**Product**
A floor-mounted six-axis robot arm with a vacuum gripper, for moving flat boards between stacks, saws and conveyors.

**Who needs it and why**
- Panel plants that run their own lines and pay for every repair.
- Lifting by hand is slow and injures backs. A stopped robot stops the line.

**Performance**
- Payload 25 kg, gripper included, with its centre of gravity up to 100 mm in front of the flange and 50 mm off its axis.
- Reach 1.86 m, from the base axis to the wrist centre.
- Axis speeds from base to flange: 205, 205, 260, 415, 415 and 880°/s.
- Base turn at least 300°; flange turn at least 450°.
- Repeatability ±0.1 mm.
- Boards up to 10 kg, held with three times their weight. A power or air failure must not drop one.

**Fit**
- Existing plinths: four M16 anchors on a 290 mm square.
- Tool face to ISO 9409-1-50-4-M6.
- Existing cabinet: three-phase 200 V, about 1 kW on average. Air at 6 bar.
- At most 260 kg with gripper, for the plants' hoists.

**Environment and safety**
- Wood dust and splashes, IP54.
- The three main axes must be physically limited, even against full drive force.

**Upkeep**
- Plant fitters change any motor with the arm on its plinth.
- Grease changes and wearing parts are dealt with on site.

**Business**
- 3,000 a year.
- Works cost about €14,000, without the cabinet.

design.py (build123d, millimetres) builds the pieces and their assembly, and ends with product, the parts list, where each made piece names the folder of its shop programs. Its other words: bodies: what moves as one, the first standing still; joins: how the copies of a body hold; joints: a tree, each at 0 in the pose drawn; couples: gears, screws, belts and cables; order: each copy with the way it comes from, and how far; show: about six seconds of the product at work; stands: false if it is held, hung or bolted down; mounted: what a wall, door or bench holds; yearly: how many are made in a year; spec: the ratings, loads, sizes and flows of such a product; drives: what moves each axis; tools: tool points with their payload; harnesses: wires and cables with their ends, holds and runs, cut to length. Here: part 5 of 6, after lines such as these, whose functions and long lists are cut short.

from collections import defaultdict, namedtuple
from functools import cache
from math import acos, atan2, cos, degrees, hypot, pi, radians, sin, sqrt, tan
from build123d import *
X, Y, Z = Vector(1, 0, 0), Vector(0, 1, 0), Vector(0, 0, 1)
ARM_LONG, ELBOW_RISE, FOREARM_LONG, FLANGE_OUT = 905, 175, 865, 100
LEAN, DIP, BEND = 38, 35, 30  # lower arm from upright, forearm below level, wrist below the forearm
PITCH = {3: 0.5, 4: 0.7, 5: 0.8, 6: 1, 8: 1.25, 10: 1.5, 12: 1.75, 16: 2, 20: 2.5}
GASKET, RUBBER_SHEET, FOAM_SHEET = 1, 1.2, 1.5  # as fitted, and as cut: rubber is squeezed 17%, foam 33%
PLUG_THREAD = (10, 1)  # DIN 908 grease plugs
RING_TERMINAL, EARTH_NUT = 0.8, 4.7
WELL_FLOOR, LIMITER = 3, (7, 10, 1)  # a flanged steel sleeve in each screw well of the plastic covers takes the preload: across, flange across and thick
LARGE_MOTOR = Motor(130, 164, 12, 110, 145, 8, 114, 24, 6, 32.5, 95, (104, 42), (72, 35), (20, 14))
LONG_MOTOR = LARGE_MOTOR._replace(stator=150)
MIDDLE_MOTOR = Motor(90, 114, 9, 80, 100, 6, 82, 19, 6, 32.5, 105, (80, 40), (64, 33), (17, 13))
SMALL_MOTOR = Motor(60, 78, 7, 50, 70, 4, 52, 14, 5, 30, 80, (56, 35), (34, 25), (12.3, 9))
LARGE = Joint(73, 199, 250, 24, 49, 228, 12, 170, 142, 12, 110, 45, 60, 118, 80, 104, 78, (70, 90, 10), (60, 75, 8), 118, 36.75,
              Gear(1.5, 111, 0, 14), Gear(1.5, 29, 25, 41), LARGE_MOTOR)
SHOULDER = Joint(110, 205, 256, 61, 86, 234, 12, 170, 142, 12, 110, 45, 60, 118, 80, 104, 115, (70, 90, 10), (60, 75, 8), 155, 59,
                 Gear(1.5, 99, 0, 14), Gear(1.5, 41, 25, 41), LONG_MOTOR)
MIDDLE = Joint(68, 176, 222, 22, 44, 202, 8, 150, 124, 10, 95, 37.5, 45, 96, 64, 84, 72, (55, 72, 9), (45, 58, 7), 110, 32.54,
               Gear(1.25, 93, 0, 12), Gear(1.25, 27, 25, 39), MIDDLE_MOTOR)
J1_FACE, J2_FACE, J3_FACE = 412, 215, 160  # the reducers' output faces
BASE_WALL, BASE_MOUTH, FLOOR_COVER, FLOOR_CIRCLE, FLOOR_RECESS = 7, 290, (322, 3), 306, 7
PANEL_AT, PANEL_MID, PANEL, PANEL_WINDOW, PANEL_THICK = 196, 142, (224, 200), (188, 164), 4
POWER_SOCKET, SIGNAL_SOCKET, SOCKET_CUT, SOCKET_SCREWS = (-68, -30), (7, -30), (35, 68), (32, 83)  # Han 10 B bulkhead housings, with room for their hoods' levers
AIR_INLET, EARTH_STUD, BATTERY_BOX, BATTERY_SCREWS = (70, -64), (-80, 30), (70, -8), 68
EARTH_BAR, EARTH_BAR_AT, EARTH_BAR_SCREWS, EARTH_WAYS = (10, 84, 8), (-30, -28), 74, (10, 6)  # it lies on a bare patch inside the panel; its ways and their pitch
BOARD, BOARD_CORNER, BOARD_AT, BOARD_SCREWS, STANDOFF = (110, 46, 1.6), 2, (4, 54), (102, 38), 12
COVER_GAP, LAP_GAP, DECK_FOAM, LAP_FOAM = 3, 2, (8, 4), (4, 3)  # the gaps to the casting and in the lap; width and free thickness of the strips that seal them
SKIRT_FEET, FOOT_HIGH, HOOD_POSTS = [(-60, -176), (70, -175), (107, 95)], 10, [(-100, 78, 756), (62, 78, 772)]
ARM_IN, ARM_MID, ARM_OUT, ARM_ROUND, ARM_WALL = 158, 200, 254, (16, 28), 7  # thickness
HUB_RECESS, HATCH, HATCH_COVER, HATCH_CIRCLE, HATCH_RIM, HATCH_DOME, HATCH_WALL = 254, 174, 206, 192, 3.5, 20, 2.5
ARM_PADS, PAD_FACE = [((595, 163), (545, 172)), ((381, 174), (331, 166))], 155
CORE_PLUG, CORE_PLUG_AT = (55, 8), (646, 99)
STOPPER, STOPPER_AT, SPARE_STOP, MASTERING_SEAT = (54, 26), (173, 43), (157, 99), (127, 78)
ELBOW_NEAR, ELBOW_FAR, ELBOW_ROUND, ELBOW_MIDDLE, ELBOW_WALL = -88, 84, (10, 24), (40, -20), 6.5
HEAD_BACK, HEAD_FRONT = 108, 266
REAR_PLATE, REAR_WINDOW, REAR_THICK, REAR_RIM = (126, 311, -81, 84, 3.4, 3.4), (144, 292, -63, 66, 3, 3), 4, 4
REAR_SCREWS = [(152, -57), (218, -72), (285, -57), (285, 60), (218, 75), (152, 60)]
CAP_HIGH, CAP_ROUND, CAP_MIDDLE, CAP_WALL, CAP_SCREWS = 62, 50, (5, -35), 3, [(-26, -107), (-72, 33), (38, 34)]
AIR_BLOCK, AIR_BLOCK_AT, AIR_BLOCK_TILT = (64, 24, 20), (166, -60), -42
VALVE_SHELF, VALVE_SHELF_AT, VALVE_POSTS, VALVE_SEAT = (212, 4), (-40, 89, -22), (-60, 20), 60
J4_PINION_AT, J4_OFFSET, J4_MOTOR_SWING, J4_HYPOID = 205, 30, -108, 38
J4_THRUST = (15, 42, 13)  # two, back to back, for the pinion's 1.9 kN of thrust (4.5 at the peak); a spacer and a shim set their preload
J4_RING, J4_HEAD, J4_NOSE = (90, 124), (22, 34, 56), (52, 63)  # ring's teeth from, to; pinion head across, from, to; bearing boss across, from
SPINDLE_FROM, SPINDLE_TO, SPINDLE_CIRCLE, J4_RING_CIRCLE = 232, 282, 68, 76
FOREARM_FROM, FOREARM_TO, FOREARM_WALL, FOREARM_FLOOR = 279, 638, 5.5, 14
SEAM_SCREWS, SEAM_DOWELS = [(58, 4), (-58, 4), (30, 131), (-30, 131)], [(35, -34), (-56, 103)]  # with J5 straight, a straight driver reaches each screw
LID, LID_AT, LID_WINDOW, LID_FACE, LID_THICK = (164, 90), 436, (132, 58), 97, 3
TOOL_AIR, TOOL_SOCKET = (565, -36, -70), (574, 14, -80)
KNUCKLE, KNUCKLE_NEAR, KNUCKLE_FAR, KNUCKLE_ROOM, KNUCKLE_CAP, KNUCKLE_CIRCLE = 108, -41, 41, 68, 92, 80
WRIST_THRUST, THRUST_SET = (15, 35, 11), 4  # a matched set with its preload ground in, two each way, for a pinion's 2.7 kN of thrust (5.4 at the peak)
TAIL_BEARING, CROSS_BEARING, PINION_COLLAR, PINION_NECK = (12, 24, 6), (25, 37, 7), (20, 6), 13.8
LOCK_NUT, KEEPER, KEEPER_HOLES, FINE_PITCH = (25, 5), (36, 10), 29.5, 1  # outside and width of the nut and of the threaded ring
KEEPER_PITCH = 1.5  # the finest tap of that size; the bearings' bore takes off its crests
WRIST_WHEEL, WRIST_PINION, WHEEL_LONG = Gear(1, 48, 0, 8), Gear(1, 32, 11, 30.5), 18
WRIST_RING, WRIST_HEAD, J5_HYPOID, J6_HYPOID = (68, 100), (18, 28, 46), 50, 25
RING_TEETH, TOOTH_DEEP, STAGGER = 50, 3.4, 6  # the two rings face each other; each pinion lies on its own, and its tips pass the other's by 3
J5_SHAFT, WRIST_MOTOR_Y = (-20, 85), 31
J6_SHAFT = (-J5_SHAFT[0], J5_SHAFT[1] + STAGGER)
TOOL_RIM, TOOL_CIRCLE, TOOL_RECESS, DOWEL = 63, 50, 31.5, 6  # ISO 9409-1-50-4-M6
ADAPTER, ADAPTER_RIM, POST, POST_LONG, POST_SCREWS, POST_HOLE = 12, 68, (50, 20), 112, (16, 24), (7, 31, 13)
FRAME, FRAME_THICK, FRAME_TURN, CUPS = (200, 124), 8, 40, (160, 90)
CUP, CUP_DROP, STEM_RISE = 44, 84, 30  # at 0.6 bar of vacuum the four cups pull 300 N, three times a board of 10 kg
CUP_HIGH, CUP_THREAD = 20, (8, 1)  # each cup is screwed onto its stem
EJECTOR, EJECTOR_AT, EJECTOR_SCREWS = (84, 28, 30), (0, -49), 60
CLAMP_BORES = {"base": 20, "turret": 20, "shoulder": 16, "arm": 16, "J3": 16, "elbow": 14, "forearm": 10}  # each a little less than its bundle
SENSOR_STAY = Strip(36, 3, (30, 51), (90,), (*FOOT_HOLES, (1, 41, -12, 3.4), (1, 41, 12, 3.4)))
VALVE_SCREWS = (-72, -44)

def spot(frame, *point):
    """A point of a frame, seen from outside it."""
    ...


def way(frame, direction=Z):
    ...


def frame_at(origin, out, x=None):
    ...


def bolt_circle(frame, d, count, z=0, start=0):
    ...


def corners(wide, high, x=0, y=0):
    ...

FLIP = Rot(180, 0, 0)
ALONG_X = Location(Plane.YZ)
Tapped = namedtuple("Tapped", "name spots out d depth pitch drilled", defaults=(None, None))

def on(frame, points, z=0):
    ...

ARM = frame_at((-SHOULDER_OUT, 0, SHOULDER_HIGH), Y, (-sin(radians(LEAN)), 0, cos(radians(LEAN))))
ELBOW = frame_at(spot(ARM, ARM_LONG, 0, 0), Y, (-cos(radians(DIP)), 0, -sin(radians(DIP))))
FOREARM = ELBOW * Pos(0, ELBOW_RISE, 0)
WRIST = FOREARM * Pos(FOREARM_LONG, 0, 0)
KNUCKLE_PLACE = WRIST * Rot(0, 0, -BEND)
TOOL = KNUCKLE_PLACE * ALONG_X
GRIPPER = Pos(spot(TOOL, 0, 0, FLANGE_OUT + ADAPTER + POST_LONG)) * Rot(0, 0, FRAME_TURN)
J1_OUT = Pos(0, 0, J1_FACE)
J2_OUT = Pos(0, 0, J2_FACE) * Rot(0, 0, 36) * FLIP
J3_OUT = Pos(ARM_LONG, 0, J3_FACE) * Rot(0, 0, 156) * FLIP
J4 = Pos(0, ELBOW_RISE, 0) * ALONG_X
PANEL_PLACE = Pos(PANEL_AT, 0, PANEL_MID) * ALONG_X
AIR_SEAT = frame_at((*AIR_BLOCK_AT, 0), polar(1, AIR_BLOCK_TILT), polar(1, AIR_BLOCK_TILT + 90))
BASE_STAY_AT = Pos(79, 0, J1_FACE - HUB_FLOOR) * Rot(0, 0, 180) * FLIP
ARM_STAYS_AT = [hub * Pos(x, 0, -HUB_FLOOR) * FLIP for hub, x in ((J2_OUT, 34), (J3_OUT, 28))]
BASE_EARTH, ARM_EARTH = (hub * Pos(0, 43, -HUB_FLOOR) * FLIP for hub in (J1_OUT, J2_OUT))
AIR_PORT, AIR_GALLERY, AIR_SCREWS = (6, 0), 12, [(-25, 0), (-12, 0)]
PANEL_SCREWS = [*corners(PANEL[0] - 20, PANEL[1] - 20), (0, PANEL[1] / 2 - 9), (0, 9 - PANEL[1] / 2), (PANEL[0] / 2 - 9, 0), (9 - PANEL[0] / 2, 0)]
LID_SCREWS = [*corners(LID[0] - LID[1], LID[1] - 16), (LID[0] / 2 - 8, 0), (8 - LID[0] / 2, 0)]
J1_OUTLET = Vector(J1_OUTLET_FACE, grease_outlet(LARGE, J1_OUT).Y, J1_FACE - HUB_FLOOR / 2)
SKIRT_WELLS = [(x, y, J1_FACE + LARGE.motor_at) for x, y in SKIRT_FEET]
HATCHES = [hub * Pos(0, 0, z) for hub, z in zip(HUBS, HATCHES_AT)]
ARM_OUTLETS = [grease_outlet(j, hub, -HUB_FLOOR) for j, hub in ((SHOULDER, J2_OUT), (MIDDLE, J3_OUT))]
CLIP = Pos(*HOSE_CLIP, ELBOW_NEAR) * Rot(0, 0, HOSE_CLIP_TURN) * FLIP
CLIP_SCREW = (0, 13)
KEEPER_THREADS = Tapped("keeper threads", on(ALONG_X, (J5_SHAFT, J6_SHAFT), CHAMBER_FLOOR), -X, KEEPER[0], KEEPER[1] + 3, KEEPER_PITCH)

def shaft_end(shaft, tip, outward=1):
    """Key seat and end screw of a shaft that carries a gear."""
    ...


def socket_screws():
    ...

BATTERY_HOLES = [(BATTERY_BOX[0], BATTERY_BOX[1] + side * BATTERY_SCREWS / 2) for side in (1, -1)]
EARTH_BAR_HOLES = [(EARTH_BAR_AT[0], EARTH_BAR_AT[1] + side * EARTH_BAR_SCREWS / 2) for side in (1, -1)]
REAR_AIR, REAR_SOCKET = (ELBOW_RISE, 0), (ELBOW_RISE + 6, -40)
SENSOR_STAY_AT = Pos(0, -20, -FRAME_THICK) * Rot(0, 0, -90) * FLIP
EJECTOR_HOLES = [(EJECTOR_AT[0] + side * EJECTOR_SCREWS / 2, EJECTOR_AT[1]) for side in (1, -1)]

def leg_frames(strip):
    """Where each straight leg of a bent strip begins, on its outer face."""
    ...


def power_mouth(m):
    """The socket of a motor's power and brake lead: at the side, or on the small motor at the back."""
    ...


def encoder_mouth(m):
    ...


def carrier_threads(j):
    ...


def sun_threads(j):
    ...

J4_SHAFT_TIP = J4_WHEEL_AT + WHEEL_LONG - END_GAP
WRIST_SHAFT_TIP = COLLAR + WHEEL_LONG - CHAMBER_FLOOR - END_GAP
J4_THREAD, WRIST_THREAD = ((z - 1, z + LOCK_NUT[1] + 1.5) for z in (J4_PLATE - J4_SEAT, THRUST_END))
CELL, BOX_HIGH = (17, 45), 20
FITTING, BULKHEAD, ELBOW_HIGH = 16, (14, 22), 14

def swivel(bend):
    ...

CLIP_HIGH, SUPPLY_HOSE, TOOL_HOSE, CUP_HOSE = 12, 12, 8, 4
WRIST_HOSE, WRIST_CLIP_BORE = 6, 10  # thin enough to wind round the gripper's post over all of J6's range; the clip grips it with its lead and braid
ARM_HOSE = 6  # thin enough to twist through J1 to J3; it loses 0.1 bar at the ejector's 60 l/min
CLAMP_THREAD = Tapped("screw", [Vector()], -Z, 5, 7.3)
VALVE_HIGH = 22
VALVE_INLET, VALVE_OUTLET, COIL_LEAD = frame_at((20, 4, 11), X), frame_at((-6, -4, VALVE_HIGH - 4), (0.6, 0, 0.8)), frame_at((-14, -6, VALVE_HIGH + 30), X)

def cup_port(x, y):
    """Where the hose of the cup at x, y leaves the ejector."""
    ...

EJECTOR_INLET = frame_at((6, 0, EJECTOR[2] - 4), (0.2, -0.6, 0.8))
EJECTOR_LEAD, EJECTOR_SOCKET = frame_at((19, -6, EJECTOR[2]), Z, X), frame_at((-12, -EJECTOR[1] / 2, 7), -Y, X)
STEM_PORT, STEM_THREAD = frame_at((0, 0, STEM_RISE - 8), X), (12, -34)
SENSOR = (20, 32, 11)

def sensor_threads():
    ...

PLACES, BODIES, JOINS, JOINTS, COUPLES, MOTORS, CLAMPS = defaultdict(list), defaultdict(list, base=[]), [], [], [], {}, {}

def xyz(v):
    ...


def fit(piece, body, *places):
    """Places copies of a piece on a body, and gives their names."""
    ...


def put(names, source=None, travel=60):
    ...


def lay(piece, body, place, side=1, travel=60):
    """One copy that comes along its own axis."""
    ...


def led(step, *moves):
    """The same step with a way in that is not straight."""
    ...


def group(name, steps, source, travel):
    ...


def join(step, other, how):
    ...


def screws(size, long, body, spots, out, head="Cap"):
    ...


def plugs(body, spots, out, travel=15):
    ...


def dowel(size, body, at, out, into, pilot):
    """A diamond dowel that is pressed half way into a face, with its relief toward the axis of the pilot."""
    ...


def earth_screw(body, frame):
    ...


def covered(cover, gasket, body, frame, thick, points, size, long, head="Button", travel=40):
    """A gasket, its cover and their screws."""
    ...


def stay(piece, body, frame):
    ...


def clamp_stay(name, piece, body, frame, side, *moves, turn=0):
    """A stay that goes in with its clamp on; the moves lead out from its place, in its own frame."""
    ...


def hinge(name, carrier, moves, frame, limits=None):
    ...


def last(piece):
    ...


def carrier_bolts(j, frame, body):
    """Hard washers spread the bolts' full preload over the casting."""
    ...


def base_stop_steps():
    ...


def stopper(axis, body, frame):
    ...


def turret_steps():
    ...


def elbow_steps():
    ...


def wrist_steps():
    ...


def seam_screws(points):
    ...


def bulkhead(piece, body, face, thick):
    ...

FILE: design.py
def panel_steps():
    out, face, box = way(PANEL_FACE), PANEL_FACE, PANEL_FACE * Pos(*BATTERY_BOX)
    posts = corners(*BOARD_SCREWS, *BOARD_AT)
    cells = [box * Pos(side * CELL[0] / 2, CELL[1] / 2, BOX_HIGH - CELL[0] / 2) * Rot(90, 0, 0) for side in (1, -1)]
    return [put(fit("Connector panel", "base", PANEL_PLACE * Pos(0, 0, GASKET))),
            join(put(fit("Standoff", "base", *(face * Pos(*p) * FLIP for p in posts)), out, 20), "Connector panel-1", "press"),
            *(put(fit("Socket housing", "base", face * Pos(*p)) + fit("Socket insert", "base", face * Pos(*p)), out, 30) for p in (POWER_SOCKET, SIGNAL_SOCKET)),
            lay("Battery box", "base", box), screws(4, 8, "base", on(face, [*socket_screws(), *BATTERY_HOLES], 4), out),
            *(put(fit("Battery cell", "base", cell), out, 30) for cell in cells), lay("Battery lid", "base", box * Pos(0, 0, BOX_HIGH - 9)),
            *bulkhead("Inlet fitting", "base", face * Pos(*AIR_INLET), PANEL_THICK),
            screws(5, 16, "base", on(face, [EARTH_STUD]), out, "Button"), *(lay("Nut M5", "base", face * Pos(*EARTH_STUD, -PANEL_THICK - z) * FLIP) for z in (0, EARTH_NUT + RING_TERMINAL)),
            lay("Earth bar", "base", EARTH_BAR_PLACE), screws(4, 12, "base", on(face, EARTH_BAR_HOLES, -PANEL_THICK - EARTH_BAR[2]), -out),
            lay("Battery board", "base", BOARD_PLACE), screws(3, 8, "base", on(face, posts, -STANDOFF - BOARD[2]), -out)]


def rear_steps():
    plate = [put(fit("Rear plate", "elbow", REAR_FACE * Pos(0, 0, -REAR_RIM))), *bulkhead("Bulkhead fitting", "elbow", REAR_FACE * Pos(*REAR_AIR) * FLIP, REAR_THICK),
             lay("Round socket", "elbow", REAR_FACE * Pos(*REAR_SOCKET) * FLIP), lay("Nut M12", "elbow", REAR_FACE * Pos(*REAR_SOCKET, REAR_THICK))]
    return [lay("Rear gasket", "elbow", REAR_FACE * Pos(0, 0, REAR_THICK), -1, 30), *group("rear plate", plate, way(REAR_FACE, -Z), 45),
            screws(5, 16, "elbow", on(REAR_FACE, REAR_SCREWS, -REAR_RIM), way(REAR_FACE, -Z), "Button")]


def valve_steps():
    up, thick = way(VALVE), VALVE_SHELF[1]
    shelf = ELBOW * frame_at(Vector(*VALVE_SHELF_AT) + Y * thick, -Y, -Z)
    posts = [ELBOW * frame_at((x, VALVE_SEAT, VALVE_SHELF_AT[2] - 14), Y) for x in VALVE_POSTS]
    unit = [put(fit("Valve bracket", "elbow", shelf)), put(fit("Valve", "elbow", VALVE) + fit("Valve coil", "elbow", VALVE), up, 30),
            screws(4, 30, "elbow", [spot(VALVE, x, 0, VALVE_HIGH) for x in VALVE_SCREWS], up),
            put(fit("Nut M4", "elbow", *(VALVE * Pos(x, 0, -thick) * FLIP for x in VALVE_SCREWS)), -up, 40)]
    return [put(fit("Valve post", "elbow", *posts), up, 20), *group("valve", unit, up, 50),
            screws(6, 45, "elbow", [spot(p, 0, 0, VALVE_SHELF_AT[1] + thick - VALVE_SEAT) for p in posts], up),
            *(step for clip, body, frame in (("Hose clip", "elbow", ELBOW * CLIP), ("Wrist clip", "knuckle", WRIST_CLIP))
              for step in (lay(clip, body, frame), screws(5, 30, body, on(frame, [CLIP_SCREW], 2 * CLIP_HIGH - 2), -Y)))]


def gripper_steps():
    face, out, bracket = TOOL * Pos(0, 0, FLANGE_OUT), way(TOOL), GRIPPER * SENSOR_STAY_AT
    stalk = [put(fit("Gripper adapter", "flange", face)), lay("Gripper post", "flange", face * Pos(0, 0, ADAPTER)), screws(6, 25, "flange", bolt_circle(face, POST_SCREWS[0], 2, 1.5), -out)]
    frame = [put(fit("Gripper frame", "flange", GRIPPER * Pos(0, 0, -FRAME_THICK)))]
    for k, stem in enumerate(STEMS, 1):
        cup = stem * Pos(0, 0, -CUP_DROP)
        frame += group(f"cup {k}", [put(fit("Cup stem", "flange", stem)), put(fit("Nut M12", "flange", stem * Pos(0, 0, -FRAME_THICK) * FLIP), Z),
                                    put(fit("Suction cup", "flange", cup) + fit("Cup nipple", "flange", cup), -Z, 20)], -Z, 50)
    frame += [put(fit("Nut M12", "flange", *STEMS), Z, 40), *stay("Sensor bracket", "flange", bracket), lay("Board sensor", "flange", SENSOR_PLACE),
              screws(3, 8, "flange", on(SENSOR_PLACE, [tuple(p) for p in sensor_threads().spots], -SENSOR_STAY.thick), way(SENSOR_PLACE, -Z)),
              lay("Ejector", "flange", EJECTOR_PLACE), screws(4, 35, "flange", on(GRIPPER, EJECTOR_HOLES, EJECTOR[2]), Z)]
    return [dowel((DOWEL, 16), "flange", spot(face, TOOL_CIRCLE / 2, 0, 0), out, "Tool flange", face), *group("gripper post", stalk, out, 30),
            screws(6, 16, "flange", bolt_circle(face, TOOL_CIRCLE, 4, ADAPTER - 6.5, 45), out), *group("gripper frame", frame, -Z, 60),
            screws(6, 20, "flange", bolt_circle(GRIPPER, POST_SCREWS[1], 2, -FRAME_THICK, -FRAME_TURN), -Z)]


def well_screws(cover, body, spots, out):
    """The screws of a plastic cover, each on its limiter."""
    return [join(put(fit("Limiter", body, *(frame_at(p, out) for p in spots)), out, 10), last(cover), "press"),
            screws(5, 16, body, [Vector(p) + out * (WELL_FLOOR + LIMITER[2]) for p in spots], out)]


def cover_steps():
    cap = ELBOW * Pos(0, 0, ELBOW_NEAR - GASKET)
    return [*covered("Floor cover", "Floor gasket", "base", Pos(0, 0, FLOOR_RECESS) * FLIP, FLOOR_COVER[1], bolt_circle(Location(), FLOOR_CIRCLE, 8, 0, 22.5), 5, 12),
            join(lay("Turret seal", "turret", Location(), 1, 310), "Turret-1", "glue"),
            lay("Turret skirt", "turret", Location(), 1, 310), *well_screws("Turret skirt", "turret", SKIRT_WELLS, Z),
            join(lay("Lap seal", "turret", Location(), 1, 300), "Turret skirt-1", "glue"),
            join(lay("Turret hood", "turret", Location(), 1, 300), "Turret skirt-1", "snap"), *well_screws("Turret hood", "turret", HOOD_POSTS, Z),
            *(step for hatch in HATCHES for step in covered("Arm cover", "Arm gasket", "lower arm", ARM * hatch, HATCH_RIM, bolt_circle(Location(), HATCH_CIRCLE, 6), 5, 12, "Cap")),
            lay("Elbow gasket", "elbow", cap, -1), put(fit("Plain washer M5", "elbow", *(cap * Pos(*p) for p in CAP_SCREWS)), -Y, 10),  # they limit the foam's squeeze
            lay("Elbow cover", "elbow", cap * FLIP), *well_screws("Elbow cover", "elbow", on(cap, CAP_SCREWS), -Y),
            *covered("Forearm lid", "Lid gasket", "forearm", FOREARM * Pos(LID_AT, 0, LID_FACE), LID_THICK, LID_SCREWS, 4, 12)]


def arm_steps():
    inner = lambda point, z: ARM * Pos(*point, z)
    return [put(fit("Lower arm", "lower arm", ARM)), join(lay("Core plug", "lower arm", inner(CORE_PLUG_AT, ARM_IN), -1), "Lower arm-1", "press"),
            join(lay("Stop seat plug", "lower arm", inner(SPARE_STOP, PAD_FACE), -1), "Lower arm-1", "press"),
            *stopper("J2", "lower arm", inner(STOPPER_AT, PAD_FACE) * FLIP),
            plugs("lower arm", [spot(ARM, p) for p in ARM_OUTLETS], Y)]


PANEL_FACE = PANEL_PLACE * Pos(0, 0, GASKET + PANEL_THICK)
BOARD_PLACE = PANEL_FACE * Pos(*BOARD_AT, -STANDOFF) * FLIP
EARTH_BAR_PLACE = PANEL_FACE * Pos(*EARTH_BAR_AT, -PANEL_THICK) * FLIP
REAR_FACE = ELBOW * ALONG_X * Pos(0, 0, HEAD_BACK - GASKET - REAR_THICK)
SEAM_PLACE = FOREARM * ALONG_X * Pos(0, 0, FOREARM_TO)
BLOCK = ELBOW * AIR_SEAT * Pos(0, 0, GASKET)
BLOCK_INLET = BLOCK * Pos(*AIR_PORT) * FLIP
BLOCK_OUTLET = BLOCK * frame_at((AIR_BLOCK[0] / 2, 0, AIR_GALLERY), X, Z)
VALVE = ELBOW * frame_at((0, VALVE_SHELF_AT[1] + VALVE_SHELF[1], VALVE_SHELF_AT[2] - 44), Y, X)
TOOL_OUTLET, TOOL_PLUG = FOREARM * Pos(*TOOL_AIR) * Rot(0, 0, -22) * FLIP, FOREARM * Pos(*TOOL_SOCKET) * FLIP
WRIST_CLIP = KNUCKLE_PLACE * Pos(0, 0, KNUCKLE_NEAR - GASKET - 7) * FLIP  # holds the tool hose on the J5 axis
STEMS = [GRIPPER * Pos(x, y) * Rot(0, 0, 180 if x > 0 else 0) for x, y in corners(*CUPS)]
EJECTOR_PLACE = GRIPPER * Pos(*EJECTOR_AT)
SENSOR_PLACE = GRIPPER * SENSOR_STAY_AT * leg_frames(SENSOR_STAY)[1] * Pos(SENSOR_STAY.holes[2][1], 0, 0) * FLIP

hinge("J1", "base", "turret", J1_OUT, [-170, 170])
hinge("J2", "turret", "lower arm", ARM * J2_OUT, [-100 - LEAN, 140 - LEAN])
hinge("J3", "lower arm", "elbow", ELBOW * Pos(0, 0, J3_FACE), [-70 + DIP - LEAN, 233 + DIP - LEAN])
hinge("J4", "elbow", "forearm", ELBOW * J4 * Pos(0, 0, HEAD_FRONT), [-200, 200])
hinge("J5", "forearm", "knuckle", WRIST, [-145 + BEND, 145 + BEND])  # the bare wrist's range; with this gripper it ends 13 degrees sooner downward
hinge("J6", "knuckle", "flange", TOOL * Pos(0, 0, FLANGE_OUT), [-270, 270])

ORDER = [put(fit("Base", "base", Location())), *base_stop_steps(), plugs("base", [J1_OUTLET], X, 25),
         *group("turret", turret_steps(), Z, 60), *carrier_bolts(LARGE, J1_OUT, "base"), *clamp_stay("base", "Long stay", "base", BASE_STAY_AT, -1, Z * 420), earth_screw("base", BASE_EARTH),
         *group("lower arm", arm_steps(), Y, 100), *carrier_bolts(SHOULDER, ARM * J2_OUT, "lower arm"),
         *group("elbow", elbow_steps(), -Y, 40), *carrier_bolts(MIDDLE, ARM * J3_OUT, "lower arm"),
         *(step for name, foot in zip(("shoulder", "arm"), ARM_STAYS_AT) for step in clamp_stay(name, "Arm stay", "lower arm", ARM * foot, 1, Z * 4, X * -65, Z * 100)),
         earth_screw("lower arm", ARM * ARM_EARTH),
         *group("forearm", [put(fit("Forearm", "forearm", FOREARM)), lay("Bulkhead elbow", "forearm", TOOL_OUTLET), lay("Round socket", "forearm", TOOL_PLUG)], way(FOREARM, X), 30),
         screws(8, 30, "forearm", bolt_circle(FOREARM * ALONG_X, SPINDLE_CIRCLE, 8, SPINDLE_TO + FOREARM_FLOOR, 22.5), way(FOREARM, X)),
         *group("wrist", wrist_steps(), way(FOREARM, X), 220),
         led(seam_screws(SEAM_SCREWS[:2]), way(FOREARM, X) * 60, -Y * 90), seam_screws(SEAM_SCREWS[2:]),
         lay("Panel gasket", "base", PANEL_PLACE), *group("connector panel", panel_steps(), X, 50), screws(5, 12, "base", on(PANEL_FACE, PANEL_SCREWS), X, "Button"),
         *rear_steps(), *cover_steps(), *valve_steps(), *gripper_steps()]


# ======== Wiring
# The control cabinet is left out; its two cables end at the base's sockets.
#   Motor phases  3 x 200 V from the six-axis servo amplifier: J1 10 A, J2 13 A, J3 7 A, wrist 3 A, up to 2.6 times that for under a second; power socket
#   Brakes        90 V, 0.3 A each, from the amplifier's brake relay; power socket. The stop chain drops the main contactor and this relay
#   Earth         from the power socket's first-mating contact to the earth bar; from there a core each to the panel, the base and the lower arm,
#                 and to each motor, and through it to turret, elbow and forearm
#   Encoders      5 V, 0.1 A each, and a serial pair each to the amplifier; signal socket, through the battery board
#   Screens       each serial pair's ends on a pin of its own: at the encoder's case, and through the board's standoffs at the earthed panel
#   Backup        6 V from the two cells, through the battery board's fuse, diode and resistor, while the 5 V is off
#   Tool          24 V, 0.7 A: output RO1 shuts the valve and RO2 releases the board; input RI1 reads the board sensor and RI2 the vacuum switch; signal socket
#   Air           6 bar from the base's inlet to the elbow, through the valve, and on through the forearm to the ejector
#                 Without power the valve stays open; without air the ejector's non-return valve keeps the vacuum while RI2 stops the robot

def encoder_nets(axis):
    return ["GND", "+5V", f"{axis}_DATA", f"{axis}_XDATA", "VBAT", "GND", "SCREEN"]


ENCODER_LINK = ["GND", "GND", "+5V", "+5V", *(net for axis in MOTORS for net in encoder_nets(axis)[2:4])]
ENCODER_COLOURS = ["black", "red", "green", "yellow", "pink", "grey", "screen"]
MOTOR_LEADS = {"J1": ("Mega-Fit", 1.5, 10), "J2": ("Mega-Fit", 2.5, 13), "J3": ("Mini-Fit", 1, 7), **dict.fromkeys(("J4", "J5", "J6"), ("Micro-Fit", 0.5, 3))}  # plug, mm2, amps
MOTOR_CORES = {"U": "red", "V": "white", "W": "black", "PE": "green-yellow", "BK": "orange", "BKC": "blue"}
SENSOR_NETS = {"+24V": (1, "brown"), "0V": (3, "blue"), "RI1": (4, "black")}
TOOL_NETS = {**SENSOR_NETS, "RI2": (2, "white"), "RO2": (5, "grey")}  # pins of an M8 plug
COIL_NETS = {"0V": (3, "blue"), "RO1": (4, "black")}
BOARD_LEADS = {"J1": 120, "J2": 112, "J3": 108, "J4": 108, "J5": 112, "J6": 120}  # free lengths from the board to their common braid
HOSE_IN = 3  # a hose is pushed that far into its fitting
TORSION_CABLES = {"2x0.14": 2.6, "2x0.14 screened": 2.8, "4x0.14": 3, "5x0.14": 3.2}  # cores of 0.9 under a jacket of 0.4; the screen is served, not braided


def end(copy, by, frame, **more):
    return {"on": copy, "by": by, "at": xyz(frame.position), "out": xyz(way(frame)), "row": xyz(way(frame, X)), **more}


def inline(frame, mate, **more):
    return {"by": f"JST SM {len(TOOL_NETS)}", "at": xyz(frame.position), "out": xyz(way(frame)), "row": xyz(way(frame, X)), "body": "forearm", "mates": mate, **more}


def nozzle(copy, frame, long=FITTING - HOSE_IN):
    return end(copy, "fitting", frame * Pos(0, 0, long))


def via(frame, *points):
    return [xyz(spot(frame, *p)) for p in points]


def braided(*run):
    return {"via": list(run), "cover": "braid"}


def sleeved(*run):
    """A run through a joint, in a loose braided sleeve that takes the rubbing."""
    return {"via": list(run), "cover": "grey braid"}


def hose(d, start, finish):
    return {"kind": f"PU hose {d}x{round(d * 0.65)} black", "d": d, "from": start, "to": finish}


def tool_cable(start, finish, nets, first=0):
    """With a first pin of the base's socket, it is the thin kind that runs through the arm."""
    cores = [[net, str(first + k if first else pin), str(pin), colour, 0.1] for k, (net, (pin, colour)) in enumerate(nets.items())]
    if first:
        return torsion_cable(start, finish, cores)
    return {"kind": f"{len(nets)}x0.14 robot cable", "d": 3.8 if len(nets) < 5 else 4.3, "from": start, "to": finish, "cores": cores}


def torsion_cable(start, finish, cores):
    screened = cores[-1][0] == "SCREEN"
    kind = f"{len(cores) - screened}x0.14{' screened' * screened}"
    return {"kind": f"{kind} PTFE robot cable, twisted", "d": TORSION_CABLES[kind], "from": start, "to": finish, "cores": cores}


def turn_back(side, y):
    """The way of a wrist motor's lead from the forearm's clamp round to the motor's back."""
    return via(FOREARM, (588, 25 * side, -12), (555, 52 * side, 0), (500, 58 * side, 0), (452, (58 + y) / 2 * side, 20))


TOOL_LINK = FOREARM * frame_at((420, 26, -24), X, Y)  # the inline plugs of the tool socket lie under the forearm's lid


def arm_harness():
    """The clamps are closed with each joint at the middle of its range; in the joints' sleeves the cables lie loose and greased, and each twists by itself."""
    world = Location()
    ends = {name: end(f"Socket housing-{k}", "heavy-duty 42", PANEL_FACE * Pos(*at, -10) * FLIP, drawn=f"Socket insert-{k}", amps=amps, mm2=2.5, keyed="coding pins")
            for k, (name, at, amps) in enumerate((("power", POWER_SOCKET, 16), ("signal", SIGNAL_SOCKET, 10)), 1)}  # only contacts 1 to 6 bear 16 A, the others 10
    ends |= {"link": {"board": "Battery board-1", "ref": "J7"}, "inlet": nozzle("Inlet fitting-1", PANEL_FACE * Pos(*AIR_INLET) * FLIP, BULKHEAD[1]),
             "earth": end("Nut M5-1", "ring M5", PANEL_FACE * frame_at((*EARTH_STUD, -PANEL_THICK - EARTH_NUT), (1, -0.4, 0), -Z)),
             **{name: end("Earth bar-1", "ferrule", EARTH_BAR_PLACE * frame_at((0, k * EARTH_WAYS[1], EARTH_BAR[2]), Z, Y), pitch=EARTH_WAYS[1]) for name, k in (("bar feed", -4), ("bar", 1))},
             "base earth": end("Base-1", "ring M5", BASE_EARTH * frame_at((0, 0, 0), -X, Z)), "arm earth": end("Lower arm-1", "ring M5", ARM * ARM_EARTH * frame_at((0, 0, 0), X, Z)),
             "block": nozzle("Straight fitting-1", BLOCK_INLET), "coil": end("Round socket-2", "solder", REAR_FACE * Pos(*REAR_SOCKET, 14), pitch=1.5),
             "tool": inline(TOOL_LINK, "Tool socket lead.b")}
    wires = [["PE", "power.42", "bar feed.2", "2.5 mm2 flex PTFE green-yellow"], ["PE", "bar feed.1", "earth.1", "2.5 mm2 flex PTFE green-yellow"],
             ["PE", "bar.1", "base earth.1", "2.5 mm2 flex PTFE green-yellow"], ["PE", "bar.2", "arm earth.1", "1.5 mm2 flex PTFE green-yellow"],
             *([net, f"signal.{k}", f"link.{k}", f"AWG24 {ENCODER_COLOURS[(k - 1) // 2 if k < 5 else 3 - k % 2]}", 0.3 if k < 5 else 0.02] for k, net in enumerate(ENCODER_LINK, 1))]
    cables = [hose(ARM_HOSE, "inlet", "block"), tool_cable("signal", "coil", COIL_NETS, 22), tool_cable("signal", "tool", TOOL_NETS, 29)]
    for k, (axis, (m, case, _, _, brake, encoder)) in enumerate(MOTORS.items()):
        plug, size, amps = MOTOR_LEADS[axis]
        ends |= {f"{axis} power": end(brake, f"{plug} 2x3", case * power_mouth(m), keyed="marked sleeve and length"), f"{axis} board": {"board": "Battery board-1", "ref": axis, "keyed": "marked sleeve"},
                 f"{axis} encoder": end(encoder, "Nano-Fit 2x4", case * encoder_mouth(m), keyed="marked sleeve and length")}
        wires += [[*(("PE", f"bar.{k + 3}") if core == "PE" else (f"{axis}_{core}", f"power.{3 * k + pin + (15 if pin > 3 else 0)}")), f"{axis} power.{pin}",
                   f"{size} mm2 flex PTFE {colour}", amps if pin < 4 else 0.3]
                  for pin, (core, colour) in enumerate(MOTOR_CORES.items(), 1)]
        cores = {pin: [net, str(pin), str(pin), colour, 0.1] for pin, (net, colour) in enumerate(zip(encoder_nets(axis), ENCODER_COLOURS), 1)}
        cables += [torsion_cable(f"{axis} board", f"{axis} encoder", [cores[pin] for pin in pins]) for pins in ((1, 2, 5, 6), (3, 4, 7))]
    for plug in ("J4 power", "J4 encoder"):
        ends[plug]["exit"] = xyz(way(ELBOW, -X))
    runs = [braided("power", 275, *via(world, (90, -25, 85), (20, 0, 100)), "base"), ["signal", 270, *via(world, (90, 0, 85), (20, 0, 100)), "base"],
            ["inlet", 265, *via(world, (90, 25, 70), (20, 0, 100)), "base"], ["power", 90, "bar feed"], ["bar feed", 80, "earth"],
            braided("bar", 265, *via(world, (90, -12, 85), (20, 0, 100)), "base"), {"via": ["signal", 100, "link"], "cover": "twisted"},
            *([f"{axis} board", long, "fan"] for axis, long in BOARD_LEADS.items()), braided("fan", 172, *via(world, (62, 3, 92), (22, 0, 112)), "base"),
            sleeved("base", 525, *via(world, (0, 0, 400), (0, 0, 540)), "turret"), ["base", 255, *via(world, (-30, 35, 330)), "base earth"], ["shoulder", 160, "arm earth"],
            braided("turret", 220, *via(world, (0, -110, 610), (60, -150, 630)), "J1 power"), ["turret", 265, *via(world, (0, -110, 615), (70, -150, 660)), "J1 encoder"],
            braided("turret", 125, *via(world, (-70, -100, 630)), "J2 power"), ["turret", 175, *via(world, (-70, -130, 630)), "J2 encoder"],
            sleeved("turret", 567, *via(world, (-60, -80, 635), (-105, -70, 652), (-115, -20, 652), (-75, 55, 650), (-75, 222, 650)), *via(ARM, (38, 28, 275)), "shoulder"),
            braided("shoulder", 708, *via(ARM, (180, 116, 234), (300, 118, 212), (600, 95, 205)), "arm"),
            sleeved("arm", 458, *via(ARM, (862, 19, 228)), *via(ELBOW, (0, 0, 170), (0, 0, 50)), "J3"),
            braided("J3", 250, *via(ELBOW, (-36, -20, -128), (-72, -18, -100), (-88, 6, -58), (-66, 40, -41)), "elbow"),
            braided("J3", 190, *via(ELBOW, (-12, -40, -130), (-15, -80, -100), (0, -103, -75)), "J3 power"), ["J3", 170, *via(ELBOW, (-5, -40, -133), (0, -85, -118)), "J3 encoder"],
            braided("elbow", 230, *via(ELBOW, (60, 35, -10), (115, 58, 48)), "J4 power"), ["elbow", 262, *via(ELBOW, (60, 35, -10), (115, 52, 58)), "J4 encoder"],
            ["elbow", 240, *via(ELBOW, (60, 35, -30), (115, 15, -5)), "block"],
            ["elbow", 315, *via(ELBOW, (60, 40, -35), (130, 90, -40), (150, 150, -45)), "coil"],
            sleeved("elbow", 670, *via(ELBOW, (60, 40, -25), (132, 82, -5), (138, 150, 0), (175, 170, 0), (300, 170, 0)), "forearm"),
            *(run for axis, side in (("J5", -1), ("J6", 1)) for run in (braided("forearm", 290, *turn_back(side, 54), f"{axis} power"), ["forearm", 285, *turn_back(side, 30), f"{axis} encoder"])),
            ["forearm", 215, *via(FOREARM, (585, -2, -30), (555, -2, -48), (495, 15, -42)), "tool"]]
    holds = {**CLAMPS, "fan": {"at": [110, 4, 135], "along": [-0.6, 0, -0.8]}}
    return {"name": "Arm harness", "after": "@wrist", "ends": ends, "holds": holds, "runs": runs, "wires": wires, "cables": cables}


def clipped(copy, clip):
    bore = clip * Pos(0, 0, CLIP_HIGH)
    return {"by": copy, "at": xyz(bore.position), "along": xyz(way(bore, X))}


def tool_harness():
    """The ejector's hose and lead in one braid: a hanging loop for J5, then a bow for J6."""
    breakout = lambda at, along: {"at": xyz(spot(ELBOW, *at)), "along": xyz(way(ELBOW, Vector(along).normalized()))}
    ends = {"outlet": nozzle("Bulkhead elbow-1", TOOL_OUTLET * swivel(90)), "ejector": nozzle("Ejector-1", EJECTOR_PLACE * EJECTOR_INLET),
            "plug": end("Round socket-1", "M8 5", TOOL_PLUG * Pos(0, 0, 9), exit=xyz(way(FOREARM, -Y))),
            "control": end("Ejector-1", "lead", EJECTOR_PLACE * EJECTOR_LEAD, pitch=1)}
    holds = {"upper": breakout((612, 114, -92), (4, -3, -2)), "clip": clipped("Wrist clip-1", WRIST_CLIP), "lower": breakout((972, 81, -50), (9, -3.5, 3.3))}
    loop = via(ELBOW, (668, 36, -145), (713, -34, -180), (748, -66, -125), (745, -15, -70), (730, 65, -62), (750, 140, -62), (805, 185, -60))
    return {"name": "Tool harness", "after": "@gripper frame", "ends": ends, "holds": holds,
            "runs": [["outlet", 42, "upper"], ["plug", 90, "upper"], braided("upper", 630, *loop, "clip"),
                     braided("clip", 500, *via(KNUCKLE_PLACE, (65, -15, -120), (50, -65, -240), (110, -50, -120)), "lower"), ["lower", 36, "ejector"], ["lower", 45, "control"]],
            "cables": [hose(WRIST_HOSE, "outlet", "ejector"), tool_cable("plug", "control", TOOL_NETS)]}


def lone(name, after, start, finish, run, cable, holds=None):
    """One hose or lead between two ends."""
    return {"name": name, "after": after, "ends": {"a": start, "b": finish}, "holds": holds or {}, "runs": [["a", *run, "b"]], "cables": [cable]}


REAR_INLET = REAR_FACE * Pos(*REAR_AIR)
HARNESSES = [
    arm_harness(),
    {"name": "Battery lead", "after": "Battery board-1", "runs": [["box", 75, "board"]],
     "ends": {"box": end("Battery box-1", "lead", PANEL_FACE * Pos(*BATTERY_BOX, -8) * FLIP, pitch=2), "board": {"board": "Battery board-1", "ref": "J8"}},
     "wires": [["CELL", "box.1", "board.1", "AWG24 red", 0.02], ["GND", "box.2", "board.2", "AWG24 black", 0.02]]},
    lone("Tool socket lead", "Round socket-1", end("Round socket-1", "lead", TOOL_PLUG * Pos(0, 0, -14) * FLIP, pitch=1), inline(TOOL_LINK * FLIP, "Arm harness.tool", fitted_in_place=True),
         [255, *via(FOREARM, (540, 35, -45), (440, 50, -48), (385, 42, -38))], tool_cable("a", "b", TOOL_NETS)),
    lone("Forearm hose", "@wrist", nozzle("Bulkhead fitting-1", REAR_INLET, BULKHEAD[1]), nozzle("Bulkhead elbow-1", TOOL_OUTLET * FLIP, BULKHEAD[1]),
         [720, *via(FOREARM, (175, 9, 0), (300, 9, 0), (350, 45, -25), (385, 0, -60), (410, -58, -5), (430, -5, 58), (455, 55, 0), (490, 5, -55), (535, -50, -20))], hose(TOOL_HOSE, "a", "b")),
    lone("Supply hose", "Hose clip-1", nozzle("Angled fitting-1", BLOCK_OUTLET * swivel(45)), nozzle("Valve-1", VALVE * VALVE_INLET),
         [410, *via(ELBOW, (290, -42, -15), (318, -39, -65), (270, -15, -112), (170, 12, -108)), "clip", 95], hose(SUPPLY_HOSE, "a", "b"),
         {"clip": clipped("Hose clip-1", ELBOW * CLIP)}),
    lone("Valve hose", "Hose clip-1", nozzle("Valve-1", VALVE * VALVE_OUTLET), nozzle("Bulkhead fitting-1", REAR_INLET * FLIP), [135], hose(TOOL_HOSE, "a", "b")),
    lone("Valve lead", "Hose clip-1", end("Valve coil-1", "lead", VALVE * COIL_LEAD, pitch=1), end("Round socket-2", "M8 5", REAR_FACE * Pos(*REAR_SOCKET, -9) * FLIP), [95], tool_cable("a", "b", COIL_NETS)),
    tool_harness(),
    lone("Sensor lead", "Ejector-1", end("Board sensor-1", "lead", SENSOR_PLACE * frame_at((0, SENSOR[1] / 2, SENSOR[2] / 2), Y), pitch=1), end("Ejector-1", "JST PH 4", EJECTOR_PLACE * EJECTOR_SOCKET),
         [115], tool_cable("a", "b", SENSOR_NETS)),
    *(lone(f"Cup hose {k}", "Ejector-1", nozzle("Ejector-1", EJECTOR_PLACE * cup_port(*at), 6), nozzle(f"Cup stem-{k}", stem * STEM_PORT, 5), [100 if at[1] > 0 else 28], hose(CUP_HOSE, "a", "b"))
      for k, (at, stem) in enumerate(zip(corners(*CUPS), STEMS), 1)),
]


# ======== Parts list

def made(name, material, finish, **more):
    return {name: {"folder": name.lower().replace(" ", "_"), "material": material, "finish": finish, **more}}


def bought(name, grams, finish="steel", material="steel", threads=None):
    return {"bought": name, "grams": grams, "finish": finish, "material": material, **({"threads": threads} if threads else {})}


def tapped(cut):
    return [{"male": False, "d": cut.d, "pitch": cut.pitch or PITCH[cut.d], "from": xyz(p), "to": xyz(p - cut.out * cut.depth)} for p in cut.spots]


def end_thread(shaft, tip):
    return tapped(shaft_end(shaft, tip)[1])


def male(d, pitch, start, end):
    return [{"male": True, "d": d, "pitch": pitch, "from": [0, 0, start], "to": [0, 0, end]}]


def copies(name, piece):
    return [place * piece for place in PLACES[name]]


def drive(axis, torque, ratio, efficiency, peak, speed, **more):
    """An axis: its motor's continuous torque through the gearing; the peak is what the gearing bears.

    A reducer is named for its life rating at 15 rpm, which is more than its motor gives.
    """
    return {"joint": axis, "by": list(MOTORS[axis][2:4]), "rated": round(torque * ratio * efficiency), "peak": peak, "speed": speed, "brake": True, **more}


def whole_ratio(j):
    return j.ratio * j.wheel.teeth / j.pinion.teeth


YELLOW, YELLOW_PLASTIC, GRAPHITE, GREY = "#e8bd22 paint", "#e8bd22 plastic", "#22242a paint", "#3b3b40 paint"

# The foundry solution-treats the A356 castings and ages them to T6; that is ordered with the pour and is no step of its own
CASTING, BAR, GEAR_STEEL, SHEET, LIGHT_SHEET = "aluminium A356", "aluminium 6061-T6", "case-hardening steel 16MnCr5", "structural steel S355", "aluminium 5052-H32"
J1_MOTOR = "AC servo motor 200 V 2.5 kW 8 N m, to 5000 rpm, with brake and absolute encoder"
J2_MOTOR = "AC servo motor 200 V 3 kW 12 N m, to 5000 rpm, with brake and absolute encoder"
J3_MOTOR = "AC servo motor 200 V 1.5 kW 5 N m, to 5000 rpm, with brake and absolute encoder"
WRIST_MOTOR = "AC servo motor 200 V 500 W 1.6 N m, to 6000 rpm, with brake and absolute encoder"
LARGE_REDUCER = "hollow cycloidal reducer RV-100C, 36.75:1, 980 N m, 2450 N m at start and stop, with main bearings and oil seal"
SHOULDER_REDUCER = "hollow cycloidal reducer Fine Cyclo F2CF-C45, 59:1, 1565 N m, 3188 N m at start and stop, with main bearings and oil seal"
ELBOW_REDUCER = "hollow cycloidal reducer RV-50C, 32.54:1, 490 N m, with main bearings and oil seal"
J4_SET, J5_SET, J6_SET = (f"hypoid reducer gear set {ratio}:1, {teeth} teeth on {ring[1]} mm, {TOOTH_DEEP} mm deep, {teeth // ratio}-start pinion, offset {abs(offset)} mm, carburised and lapped"
                          for ratio, teeth, ring, offset in ((J4_HYPOID, J4_HYPOID, J4_RING, J4_OFFSET), (J5_HYPOID, RING_TEETH, WRIST_RING, J5_SHAFT[0]),
                                                             (J6_HYPOID, RING_TEETH, WRIST_RING, J6_SHAFT[0])))
BASE_SOCKET = "heavy-duty modular bulkhead socket with gasket, size 10 B, 400 V, 6 crimp contacts of 16 A and 36 of 10 A"
BATTERY_HOLDER = "sealed battery box for two cells, with snap lid and leads"
AIR_VALVE = "3/2 solenoid air valve, normally open, 24 V 2 W, with pressure regulator"
SUCTION_CUP = "flat suction cup, 44 mm, vulcanised to a nipple with female thread M8x1"
WRIST_SPUR = WRIST_WHEEL.teeth / WRIST_PINION.teeth

PIECES = {
    **made("Base", "cast iron", GRAPHITE),
    **made("Turret", CASTING, YELLOW),
    **made("Lower arm", CASTING, YELLOW),
    **made("Elbow housing", CASTING, YELLOW),
    **made("J4 gear case", CASTING, GRAPHITE),
    **made("Forearm", CASTING, YELLOW),
    **made("Wrist housing", CASTING, GREY, threads=tapped(KEEPER_THREADS)),
    **made("Knuckle", CASTING, GREY),
    **made("Turret hood", "PC-ABS V0", YELLOW_PLASTIC),
    **made("Turret skirt", "PC-ABS V0", "#22242a plastic"),
    **made("Elbow cover", "PC-ABS V0", YELLOW_PLASTIC),
    **made("Arm cover", "aluminium A380", YELLOW),
    **made("J4 cover", "aluminium A380", GREY),
    **made("Large centre gear", GEAR_STEEL, "steel"),
    **made("Shoulder centre gear", GEAR_STEEL, "steel"),
    **made("Elbow centre gear", GEAR_STEEL, "steel"),
    **made("Large pinion", GEAR_STEEL, "steel"),
    **made("Shoulder pinion", GEAR_STEEL, "steel"),
    **made("Elbow pinion", GEAR_STEEL, "steel"),
    **made("J4 pinion", GEAR_STEEL, "steel"),
    **made("Wrist pinion", GEAR_STEEL, "steel"),
    **made("J4 wheel", GEAR_STEEL, "steel"),
    **made("Wrist wheel", GEAR_STEEL, "steel"),
    **made("Large guide pipe", "structural steel S355", "blackened steel"),
    **made("Shoulder guide pipe", "structural steel S355", "blackened steel"),
    **made("Small guide pipe", "structural steel S355", "blackened steel"),
    **made("J4 retainer", BAR, YELLOW),
    **made("Wrist retainer", BAR, GREY),
    **made("J4 spindle", "steel C45", "steel"),
    **made("Wrist cover", BAR, GREY),
    **made("Knuckle cap", BAR, GREY),
    **made("Cross shaft", "alloy steel 42CrMo4", "steel"),
    **made("Tool flange", "alloy steel 42CrMo4", "nickel"),
    **made("Flange collar", "steel C45", "steel"),
    **made("Bearing spacer", BAR, "aluminium"),
    **made("J4 spacer", "bearing steel 100Cr6", "steel"),
    **made("Stop pin", "alloy steel 42CrMo4", "blackened steel"),
    **made("Stop dog", "alloy steel 42CrMo4", "blackened steel"),
    **made("Stopper pin", "steel C45", "blackened steel"),
    **made("Large pipe liner", "acetal (POM)", "white plastic"),
    **made("Shoulder pipe liner", "acetal (POM)", "white plastic"),
    **made("Small pipe liner", "acetal (POM)", "white plastic"),
    **made("J4 mesh shim", "spring steel", "steel"),
    **made("J5 mesh shim", "spring steel", "steel"),
    **made("J6 mesh shim", "spring steel", "steel"),
    **made("Seal sleeve", "bearing steel 100Cr6", "steel"),
    **made("Wheel collar", "free-cutting steel 11SMnPb30", "steel"),
    **made("Valve post", BAR, "aluminium"),
    **made("Gripper adapter", BAR, "aluminium"),
    **made("Connector panel", SHEET, GRAPHITE),
    **made("Motor plate", BAR, GREY),
    **made("Gripper frame", BAR, "aluminium"),
    **made("Rear plate", LIGHT_SHEET, GREY),
    **made("Forearm lid", LIGHT_SHEET, YELLOW),
    **made("Bearing keeper", "steel C45", "steel", threads=male(KEEPER[0], KEEPER_PITCH, 0, KEEPER[1])),
    **made("Floor cover", SHEET, GRAPHITE),
    **made("Floor gasket", "rubber NBR", "black rubber"),
    **made("Panel gasket", "rubber NBR", "black rubber"),
    **made("Rear gasket", "rubber NBR", "black rubber"),
    **made("Lid gasket", "rubber NBR", "black rubber"),
    **made("J4 gasket", "rubber NBR", "black rubber"),
    **made("Elbow gasket", "foam", "black rubber"),
    **made("Arm gasket", "rubber NBR", "black rubber"),
    **made("Block gasket", "rubber NBR", "black rubber"),
    **made("Knuckle gasket", "rubber NBR", "black rubber"),
    **made("Long stay", SHEET, "zinc steel"),
    **made("Forearm stay", SHEET, "zinc steel"),
    **made("Elbow stay", SHEET, "zinc steel"),
    **made("J3 stay", SHEET, "zinc steel"),
    **made("Turret stay", SHEET, "zinc steel"),
    **made("Arm stay", SHEET, "zinc steel"),
    **made("Sensor bracket", SHEET, "zinc steel"),
    **made("Valve bracket", LIGHT_SHEET, "aluminium"),
    **made("Gripper post", BAR, "aluminium"),
    **made("Air block", BAR, "#5b4a42 paint"),
    **made("Battery board", "FR4", "green"),
    "J1 motor stator": bought(J1_MOTOR, 5000, "black paint"),
    "J1 motor rotor": bought(J1_MOTOR, 2100, threads=end_thread(LARGE_MOTOR.shaft, LARGE_MOTOR.tip)),
    "J1 motor brake": bought(J1_MOTOR, 2200, GREY),
    "J1 motor encoder": bought(J1_MOTOR, 300, "#c0281e plastic", "PBT-GF30"),
    "J2 motor stator": bought(J2_MOTOR, 8200, "black paint"),
    "J2 motor rotor": bought(J2_MOTOR, 3400, threads=end_thread(LONG_MOTOR.shaft, LONG_MOTOR.tip)),
    "J2 motor brake": bought(J2_MOTOR, 2200, GREY),
    "J2 motor encoder": bought(J2_MOTOR, 300, "#c0281e plastic", "PBT-GF30"),
    "J3 motor stator": bought(J3_MOTOR, 3000, "black paint"),
    "J3 motor rotor": bought(J3_MOTOR, 1200, threads=end_thread(MIDDLE_MOTOR.shaft, MIDDLE_MOTOR.tip)),
    "J3 motor brake": bought(J3_MOTOR, 1000, GREY),
    "J3 motor encoder": bought(J3_MOTOR, 200, "#c0281e plastic", "PBT-GF30"),
    "Wrist motor stator": bought(WRIST_MOTOR, 1000, "black paint"),
    "Wrist motor rotor": bought(WRIST_MOTOR, 400, threads=end_thread(SMALL_MOTOR.shaft, SMALL_MOTOR.tip)),
    "Wrist motor brake": bought(WRIST_MOTOR, 400, GREY),
    "Wrist motor encoder": bought(WRIST_MOTOR, 60, "#c0281e plastic", "PBT-GF30"),
    "Large reducer case": bought(LARGE_REDUCER, 7600, "blackened steel"),
    "Large reducer carrier": bought(LARGE_REDUCER, 10900, threads=tapped(carrier_threads(LARGE))),
    "Large reducer sun": bought(LARGE_REDUCER, 1000, threads=tapped(sun_threads(LARGE))),
    "Shoulder reducer case": bought(SHOULDER_REDUCER, 12000, "blackened steel"),
    "Shoulder reducer carrier": bought(SHOULDER_REDUCER, 18500, threads=tapped(carrier_threads(SHOULDER))),
    "Shoulder reducer sun": bought(SHOULDER_REDUCER, 1500, threads=tapped(sun_threads(SHOULDER))),
    "Elbow reducer case": bought(ELBOW_REDUCER, 5500, "blackened steel"),
    "Elbow reducer carrier": bought(ELBOW_REDUCER, 8400, threads=tapped(carrier_threads(MIDDLE))),
    "Elbow reducer sun": bought(ELBOW_REDUCER, 700, threads=tapped(sun_threads(MIDDLE))),
    "J4 hypoid pinion": bought(J4_SET, 150, threads=end_thread(TAIL_BEARING[0], J4_SHAFT_TIP) + male(J4_THRUST[0], FINE_PITCH, *J4_THREAD)),
    "J4 ring gear": bought(J4_SET, 1150),
    "J5 hypoid pinion": bought(J5_SET, 230, threads=end_thread(TAIL_BEARING[0], WRIST_SHAFT_TIP) + male(WRIST_THRUST[0], FINE_PITCH, *WRIST_THREAD)),
    "J5 ring gear": bought(J5_SET, 340),
    "J6 hypoid pinion": bought(J6_SET, 230, threads=end_thread(TAIL_BEARING[0], WRIST_SHAFT_TIP) + male(WRIST_THRUST[0], FINE_PITCH, *WRIST_THREAD)),
    "J6 ring gear": bought(J6_SET, 350),
    "Bevel gear": bought("carburised and ground mitre bevel gear of a lapped pair, module 3, 20 teeth, splined bore", 160),
    "Large gear bearing inner ring": bought("ball bearing 6814, 70 x 90 x 10", 50),
    "Large gear bearing outer ring": bought("ball bearing 6814, 70 x 90 x 10", 85),
    "Elbow gear bearing inner ring": bought("ball bearing 6811, 55 x 72 x 9", 30),
    "Elbow gear bearing outer ring": bought("ball bearing 6811, 55 x 72 x 9", 50),
    "J4 bearing inner ring": bought("crossed roller bearing RB10016, 100 x 140 x 16", 380),
    "J4 bearing outer ring": bought("crossed roller bearing RB10016, 100 x 140 x 16", 450),
    "Wrist bearing inner ring": bought("crossed roller bearing RB6013, 60 x 90 x 13", 130),
    "Wrist bearing outer ring": bought("crossed roller bearing RB6013, 60 x 90 x 13", 170),
    "Pinion bearing inner ring": bought("angular contact ball bearing 7202 B for matched sets, 15 x 35 x 11", 15),
    "Pinion bearing outer ring": bought("angular contact ball bearing 7202 B for matched sets, 15 x 35 x 11", 30),
    "J4 thrust bearing inner ring": bought("angular contact ball bearing 7302 B, 15 x 42 x 13", 26),
    "J4 thrust bearing outer ring": bought("angular contact ball bearing 7302 B, 15 x 42 x 13", 54),
    "Tail bearing inner ring": {"bought": "BEARING 6901"},
    "Tail bearing outer ring": {"bought": "BEARING 6901"},
    "Cross bearing inner ring": {"bought": "BEARING 6805"},
    "Cross bearing outer ring": {"bought": "BEARING 6805"},
    "Lip seal 60": bought("rotary shaft seal 60 x 75 x 8", 22, "brown rubber", "rubber FKM"),
    "Lip seal 45": bought("rotary shaft seal 45 x 58 x 7", 14, "brown rubber", "rubber FKM"),
    "Lip seal 110": bought("rotary shaft seal 110 x 130 x 8", 50, "brown rubber", "rubber FKM"),
    "Lip seal 70": bought("rotary shaft seal 70 x 85 x 6", 20, "brown rubber", "rubber FKM"),
    "Lip seal 22": bought("rotary shaft seal 22 x 35 x 7, with a lip to each side", 7, "brown rubber", "rubber FKM"),
    "Core plug": bought("sealing end cap 55 x 8", 22, "black rubber", "rubber NBR"),
    "Stop seat plug": bought("sealing end cap 22 x 7", 5, "black rubber", "rubber NBR"),
    "Turret seal": bought("self-adhesive closed-cell EPDM foam strip {} x {}".format(*DECK_FOAM), 8, "black rubber", "foam"),
    "Lap seal": bought("self-adhesive closed-cell EPDM foam strip {} x {}".format(*LAP_FOAM), 3, "black rubber", "foam"),
    "Stopper": bought("urethane buffer ring 54 x 26 for a 25 mm pin, 95 Shore A", 55, "#3a2f2c plastic", "TPU"),
    "Stop sleeve": bought("urethane buffer ring 38 x 21 for a 22 mm pin, 95 Shore A", 19, "#3a2f2c plastic", "TPU"),
    "Limiter": bought("knurled flanged compression limiter for M5, 7 x 3", 0.8, "zinc steel"),
    "Earth bar": bought("earth terminal bar, 10 spring-clamp ways of 4 mm2, 32 A", 45, "brass", "brass C360"),
    **{f"Cable clamp {d}": bought(f"hinged cable clamp with EPDM lining and M5 boss, {d} mm", d + 4, "zinc steel", threads=tapped(CLAMP_THREAD)) for d in CLAMP_BORES.values()},
    "Grease plug": bought("screw plug DIN 908 M10x1 with sealing ring", 7, "blackened steel", threads=male(*PLUG_THREAD, 0, -8)),
    "Socket housing": bought(BASE_SOCKET, 110, "grey paint", "aluminium A380"),
    "Socket insert": bought(BASE_SOCKET, 70, "light grey plastic", "PC V0"),
    "Battery box": bought(BATTERY_HOLDER, 22, "black plastic", "ABS"),
    "Battery lid": bought(BATTERY_HOLDER, 10, "black plastic", "ABS"),
    "Battery cell": bought("primary cell BR-A, 3 V, 17 x 45", 18, "blue plastic"),
    "Straight fitting": bought("push-in fitting M10x1 for 6 mm hose", 12, "nickel", "brass C360", male(*PLUG_THREAD, 0, -6)),
    "Angled fitting": bought("45 degree push-in fitting M10x1 for 12 mm hose", 22, "black plastic", "brass C360", male(*PLUG_THREAD, 0, -6)),
    "Bulkhead fitting": bought("push-in bulkhead union M14x1", 30, "nickel", "brass C360", male(BULKHEAD[0], 1, 0, -BULKHEAD[1])),
    "Inlet fitting": bought("push-in bulkhead union M14x1 for 6 mm hose", 28, "nickel", "brass C360", male(BULKHEAD[0], 1, 0, -BULKHEAD[1])),
    "Bulkhead elbow": bought(f"push-in bulkhead elbow M14x1, reducing {TOOL_HOSE} to {WRIST_HOSE} mm", 36, "black plastic", "brass C360", male(BULKHEAD[0], 1, 0, -BULKHEAD[1])),
    "Round socket": bought("M8 panel socket, 5 poles, with M12x1 body", 12, "nickel", "brass C360", male(12, 1, 0, -14)),
    "Hose clip": bought("polypropylene hose clamp block, 12 mm", 14, "white plastic", "PP"),
    "Wrist clip": bought(f"polyamide hose clamp block, {WRIST_CLIP_BORE} mm", 17, "black plastic", "PA6"),
    "Valve": bought(AIR_VALVE, 330, "#dcdcd4 paint", "aluminium A380"),
    "Valve coil": bought(AIR_VALVE, 60, "black plastic", "PBT-GF30"),
    "Ejector": bought("compact vacuum ejector with non-return valve, vacuum switch, release valve 24 V 1 W, sensor socket, lead and four ports", 160, "#3c4048 plastic", "PBT-GF30"),
    "Cup stem": bought("sprung suction cup holder M12x1 with flow check valve", 55, "nickel", "brass C360", male(12, 1, *STEM_THREAD) + male(*CUP_THREAD, CUP_HIGH - CUP_DROP, CUP_HIGH - CUP_DROP - 8)),
    "Suction cup": bought(SUCTION_CUP, 7, "#6b5a4e rubber", "rubber NBR"),
    "Cup nipple": bought(SUCTION_CUP, 12, "nickel", "brass C360", tapped(Tapped("", [Z * CUP_HIGH], Z, CUP_THREAD[0], 11, CUP_THREAD[1]))),
    "Board sensor": bought("diffuse photoelectric sensor 24 V 0.5 W with lead", 20, "black plastic", "PBT-GF30", tapped(sensor_threads())),
    "Standoff": {"bought": "STANDOFF M3x12"},
    "Nut M4": {"bought": "ISO4032 M4"},
    "Nut M5": {"bought": "ISO4032 M5"},
    "Nut M12": {"bought": "ISO4035 M12x1"},
    "Nut M14": bought("bulkhead lock nut M14x1", 3, "nickel", "brass C360", tapped(Tapped("", [Z * 4], Z, BULKHEAD[0], 4, 1))),
    "Lock nut": bought("slotted lock nut DIN 981 KM 2, M15x1", 10, threads=tapped(Tapped("", [Z * LOCK_NUT[1]], Z, WRIST_THRUST[0], LOCK_NUT[1], FINE_PITCH))),
    "Button screw M4x12": {"bought": "ISO7380 M4x12", "finish": "blackened steel"},
    "Button screw M5x10": {"bought": "ISO7380 M5x10", "finish": "blackened steel"},
    "Button screw M5x12": {"bought": "ISO7380 M5x12", "finish": "blackened steel"},
    "Button screw M5x16": {"bought": "ISO7380 M5x16", "finish": "blackened steel"},
    "Button screw M6x12": {"bought": "ISO7380 M6x12", "finish": "blackened steel"},
    "Button screw M8x16": {"bought": "ISO7380 M8x16", "finish": "blackened steel"},
    "Cap screw M3x8": {"bought": "ISO4762 M3x8", "finish": "blackened steel"},
    "Cap screw M4x8": {"bought": "ISO4762 M4x8", "finish": "blackened steel"},
    "Cap screw M4x12": {"bought": "ISO4762 M4x12", "finish": "blackened steel"},
    "Cap screw M4x16": {"bought": "ISO4762 M4x16", "finish": "blackened steel"},
    "Cap screw M4x30": {"bought": "ISO4762 M4x30", "finish": "blackened steel"},
    "Cap screw M4x35": {"bought": "ISO4762 M4x35", "finish": "blackened steel"},
    "Cap screw M5x10": {"bought": "ISO4762 M5x10", "finish": "blackened steel"},
    "Cap screw M5x12": {"bought": "ISO4762 M5x12", "finish": "blackened steel"},
    "Cap screw M5x16": {"bought": "ISO4762 M5x16", "finish": "blackened steel"},
    "Cap screw M5x20": {"bought": "ISO4762 M5x20", "finish": "blackened steel"},
    "Cap screw M5x30": {"bought": "ISO4762 M5x30", "finish": "blackened steel"},
    "Cap screw M6x16": {"bought": "ISO4762 M6x16", "finish": "blackened steel"},
    "Cap screw M6x20": {"bought": "ISO4762 M6x20", "finish": "blackened steel"},
    "Cap screw M6x25": {"bought": "ISO4762 M6x25", "finish": "blackened steel"},
    "Cap screw M6x35": {"bought": "ISO4762 M6x35", "finish": "blackened steel"},
    "Cap screw M6x45": {"bought": "ISO4762 M6x45", "finish": "blackened steel"},
    "Cap screw M8x25": {"bought": "ISO4762 M8x25", "finish": "blackened steel"},
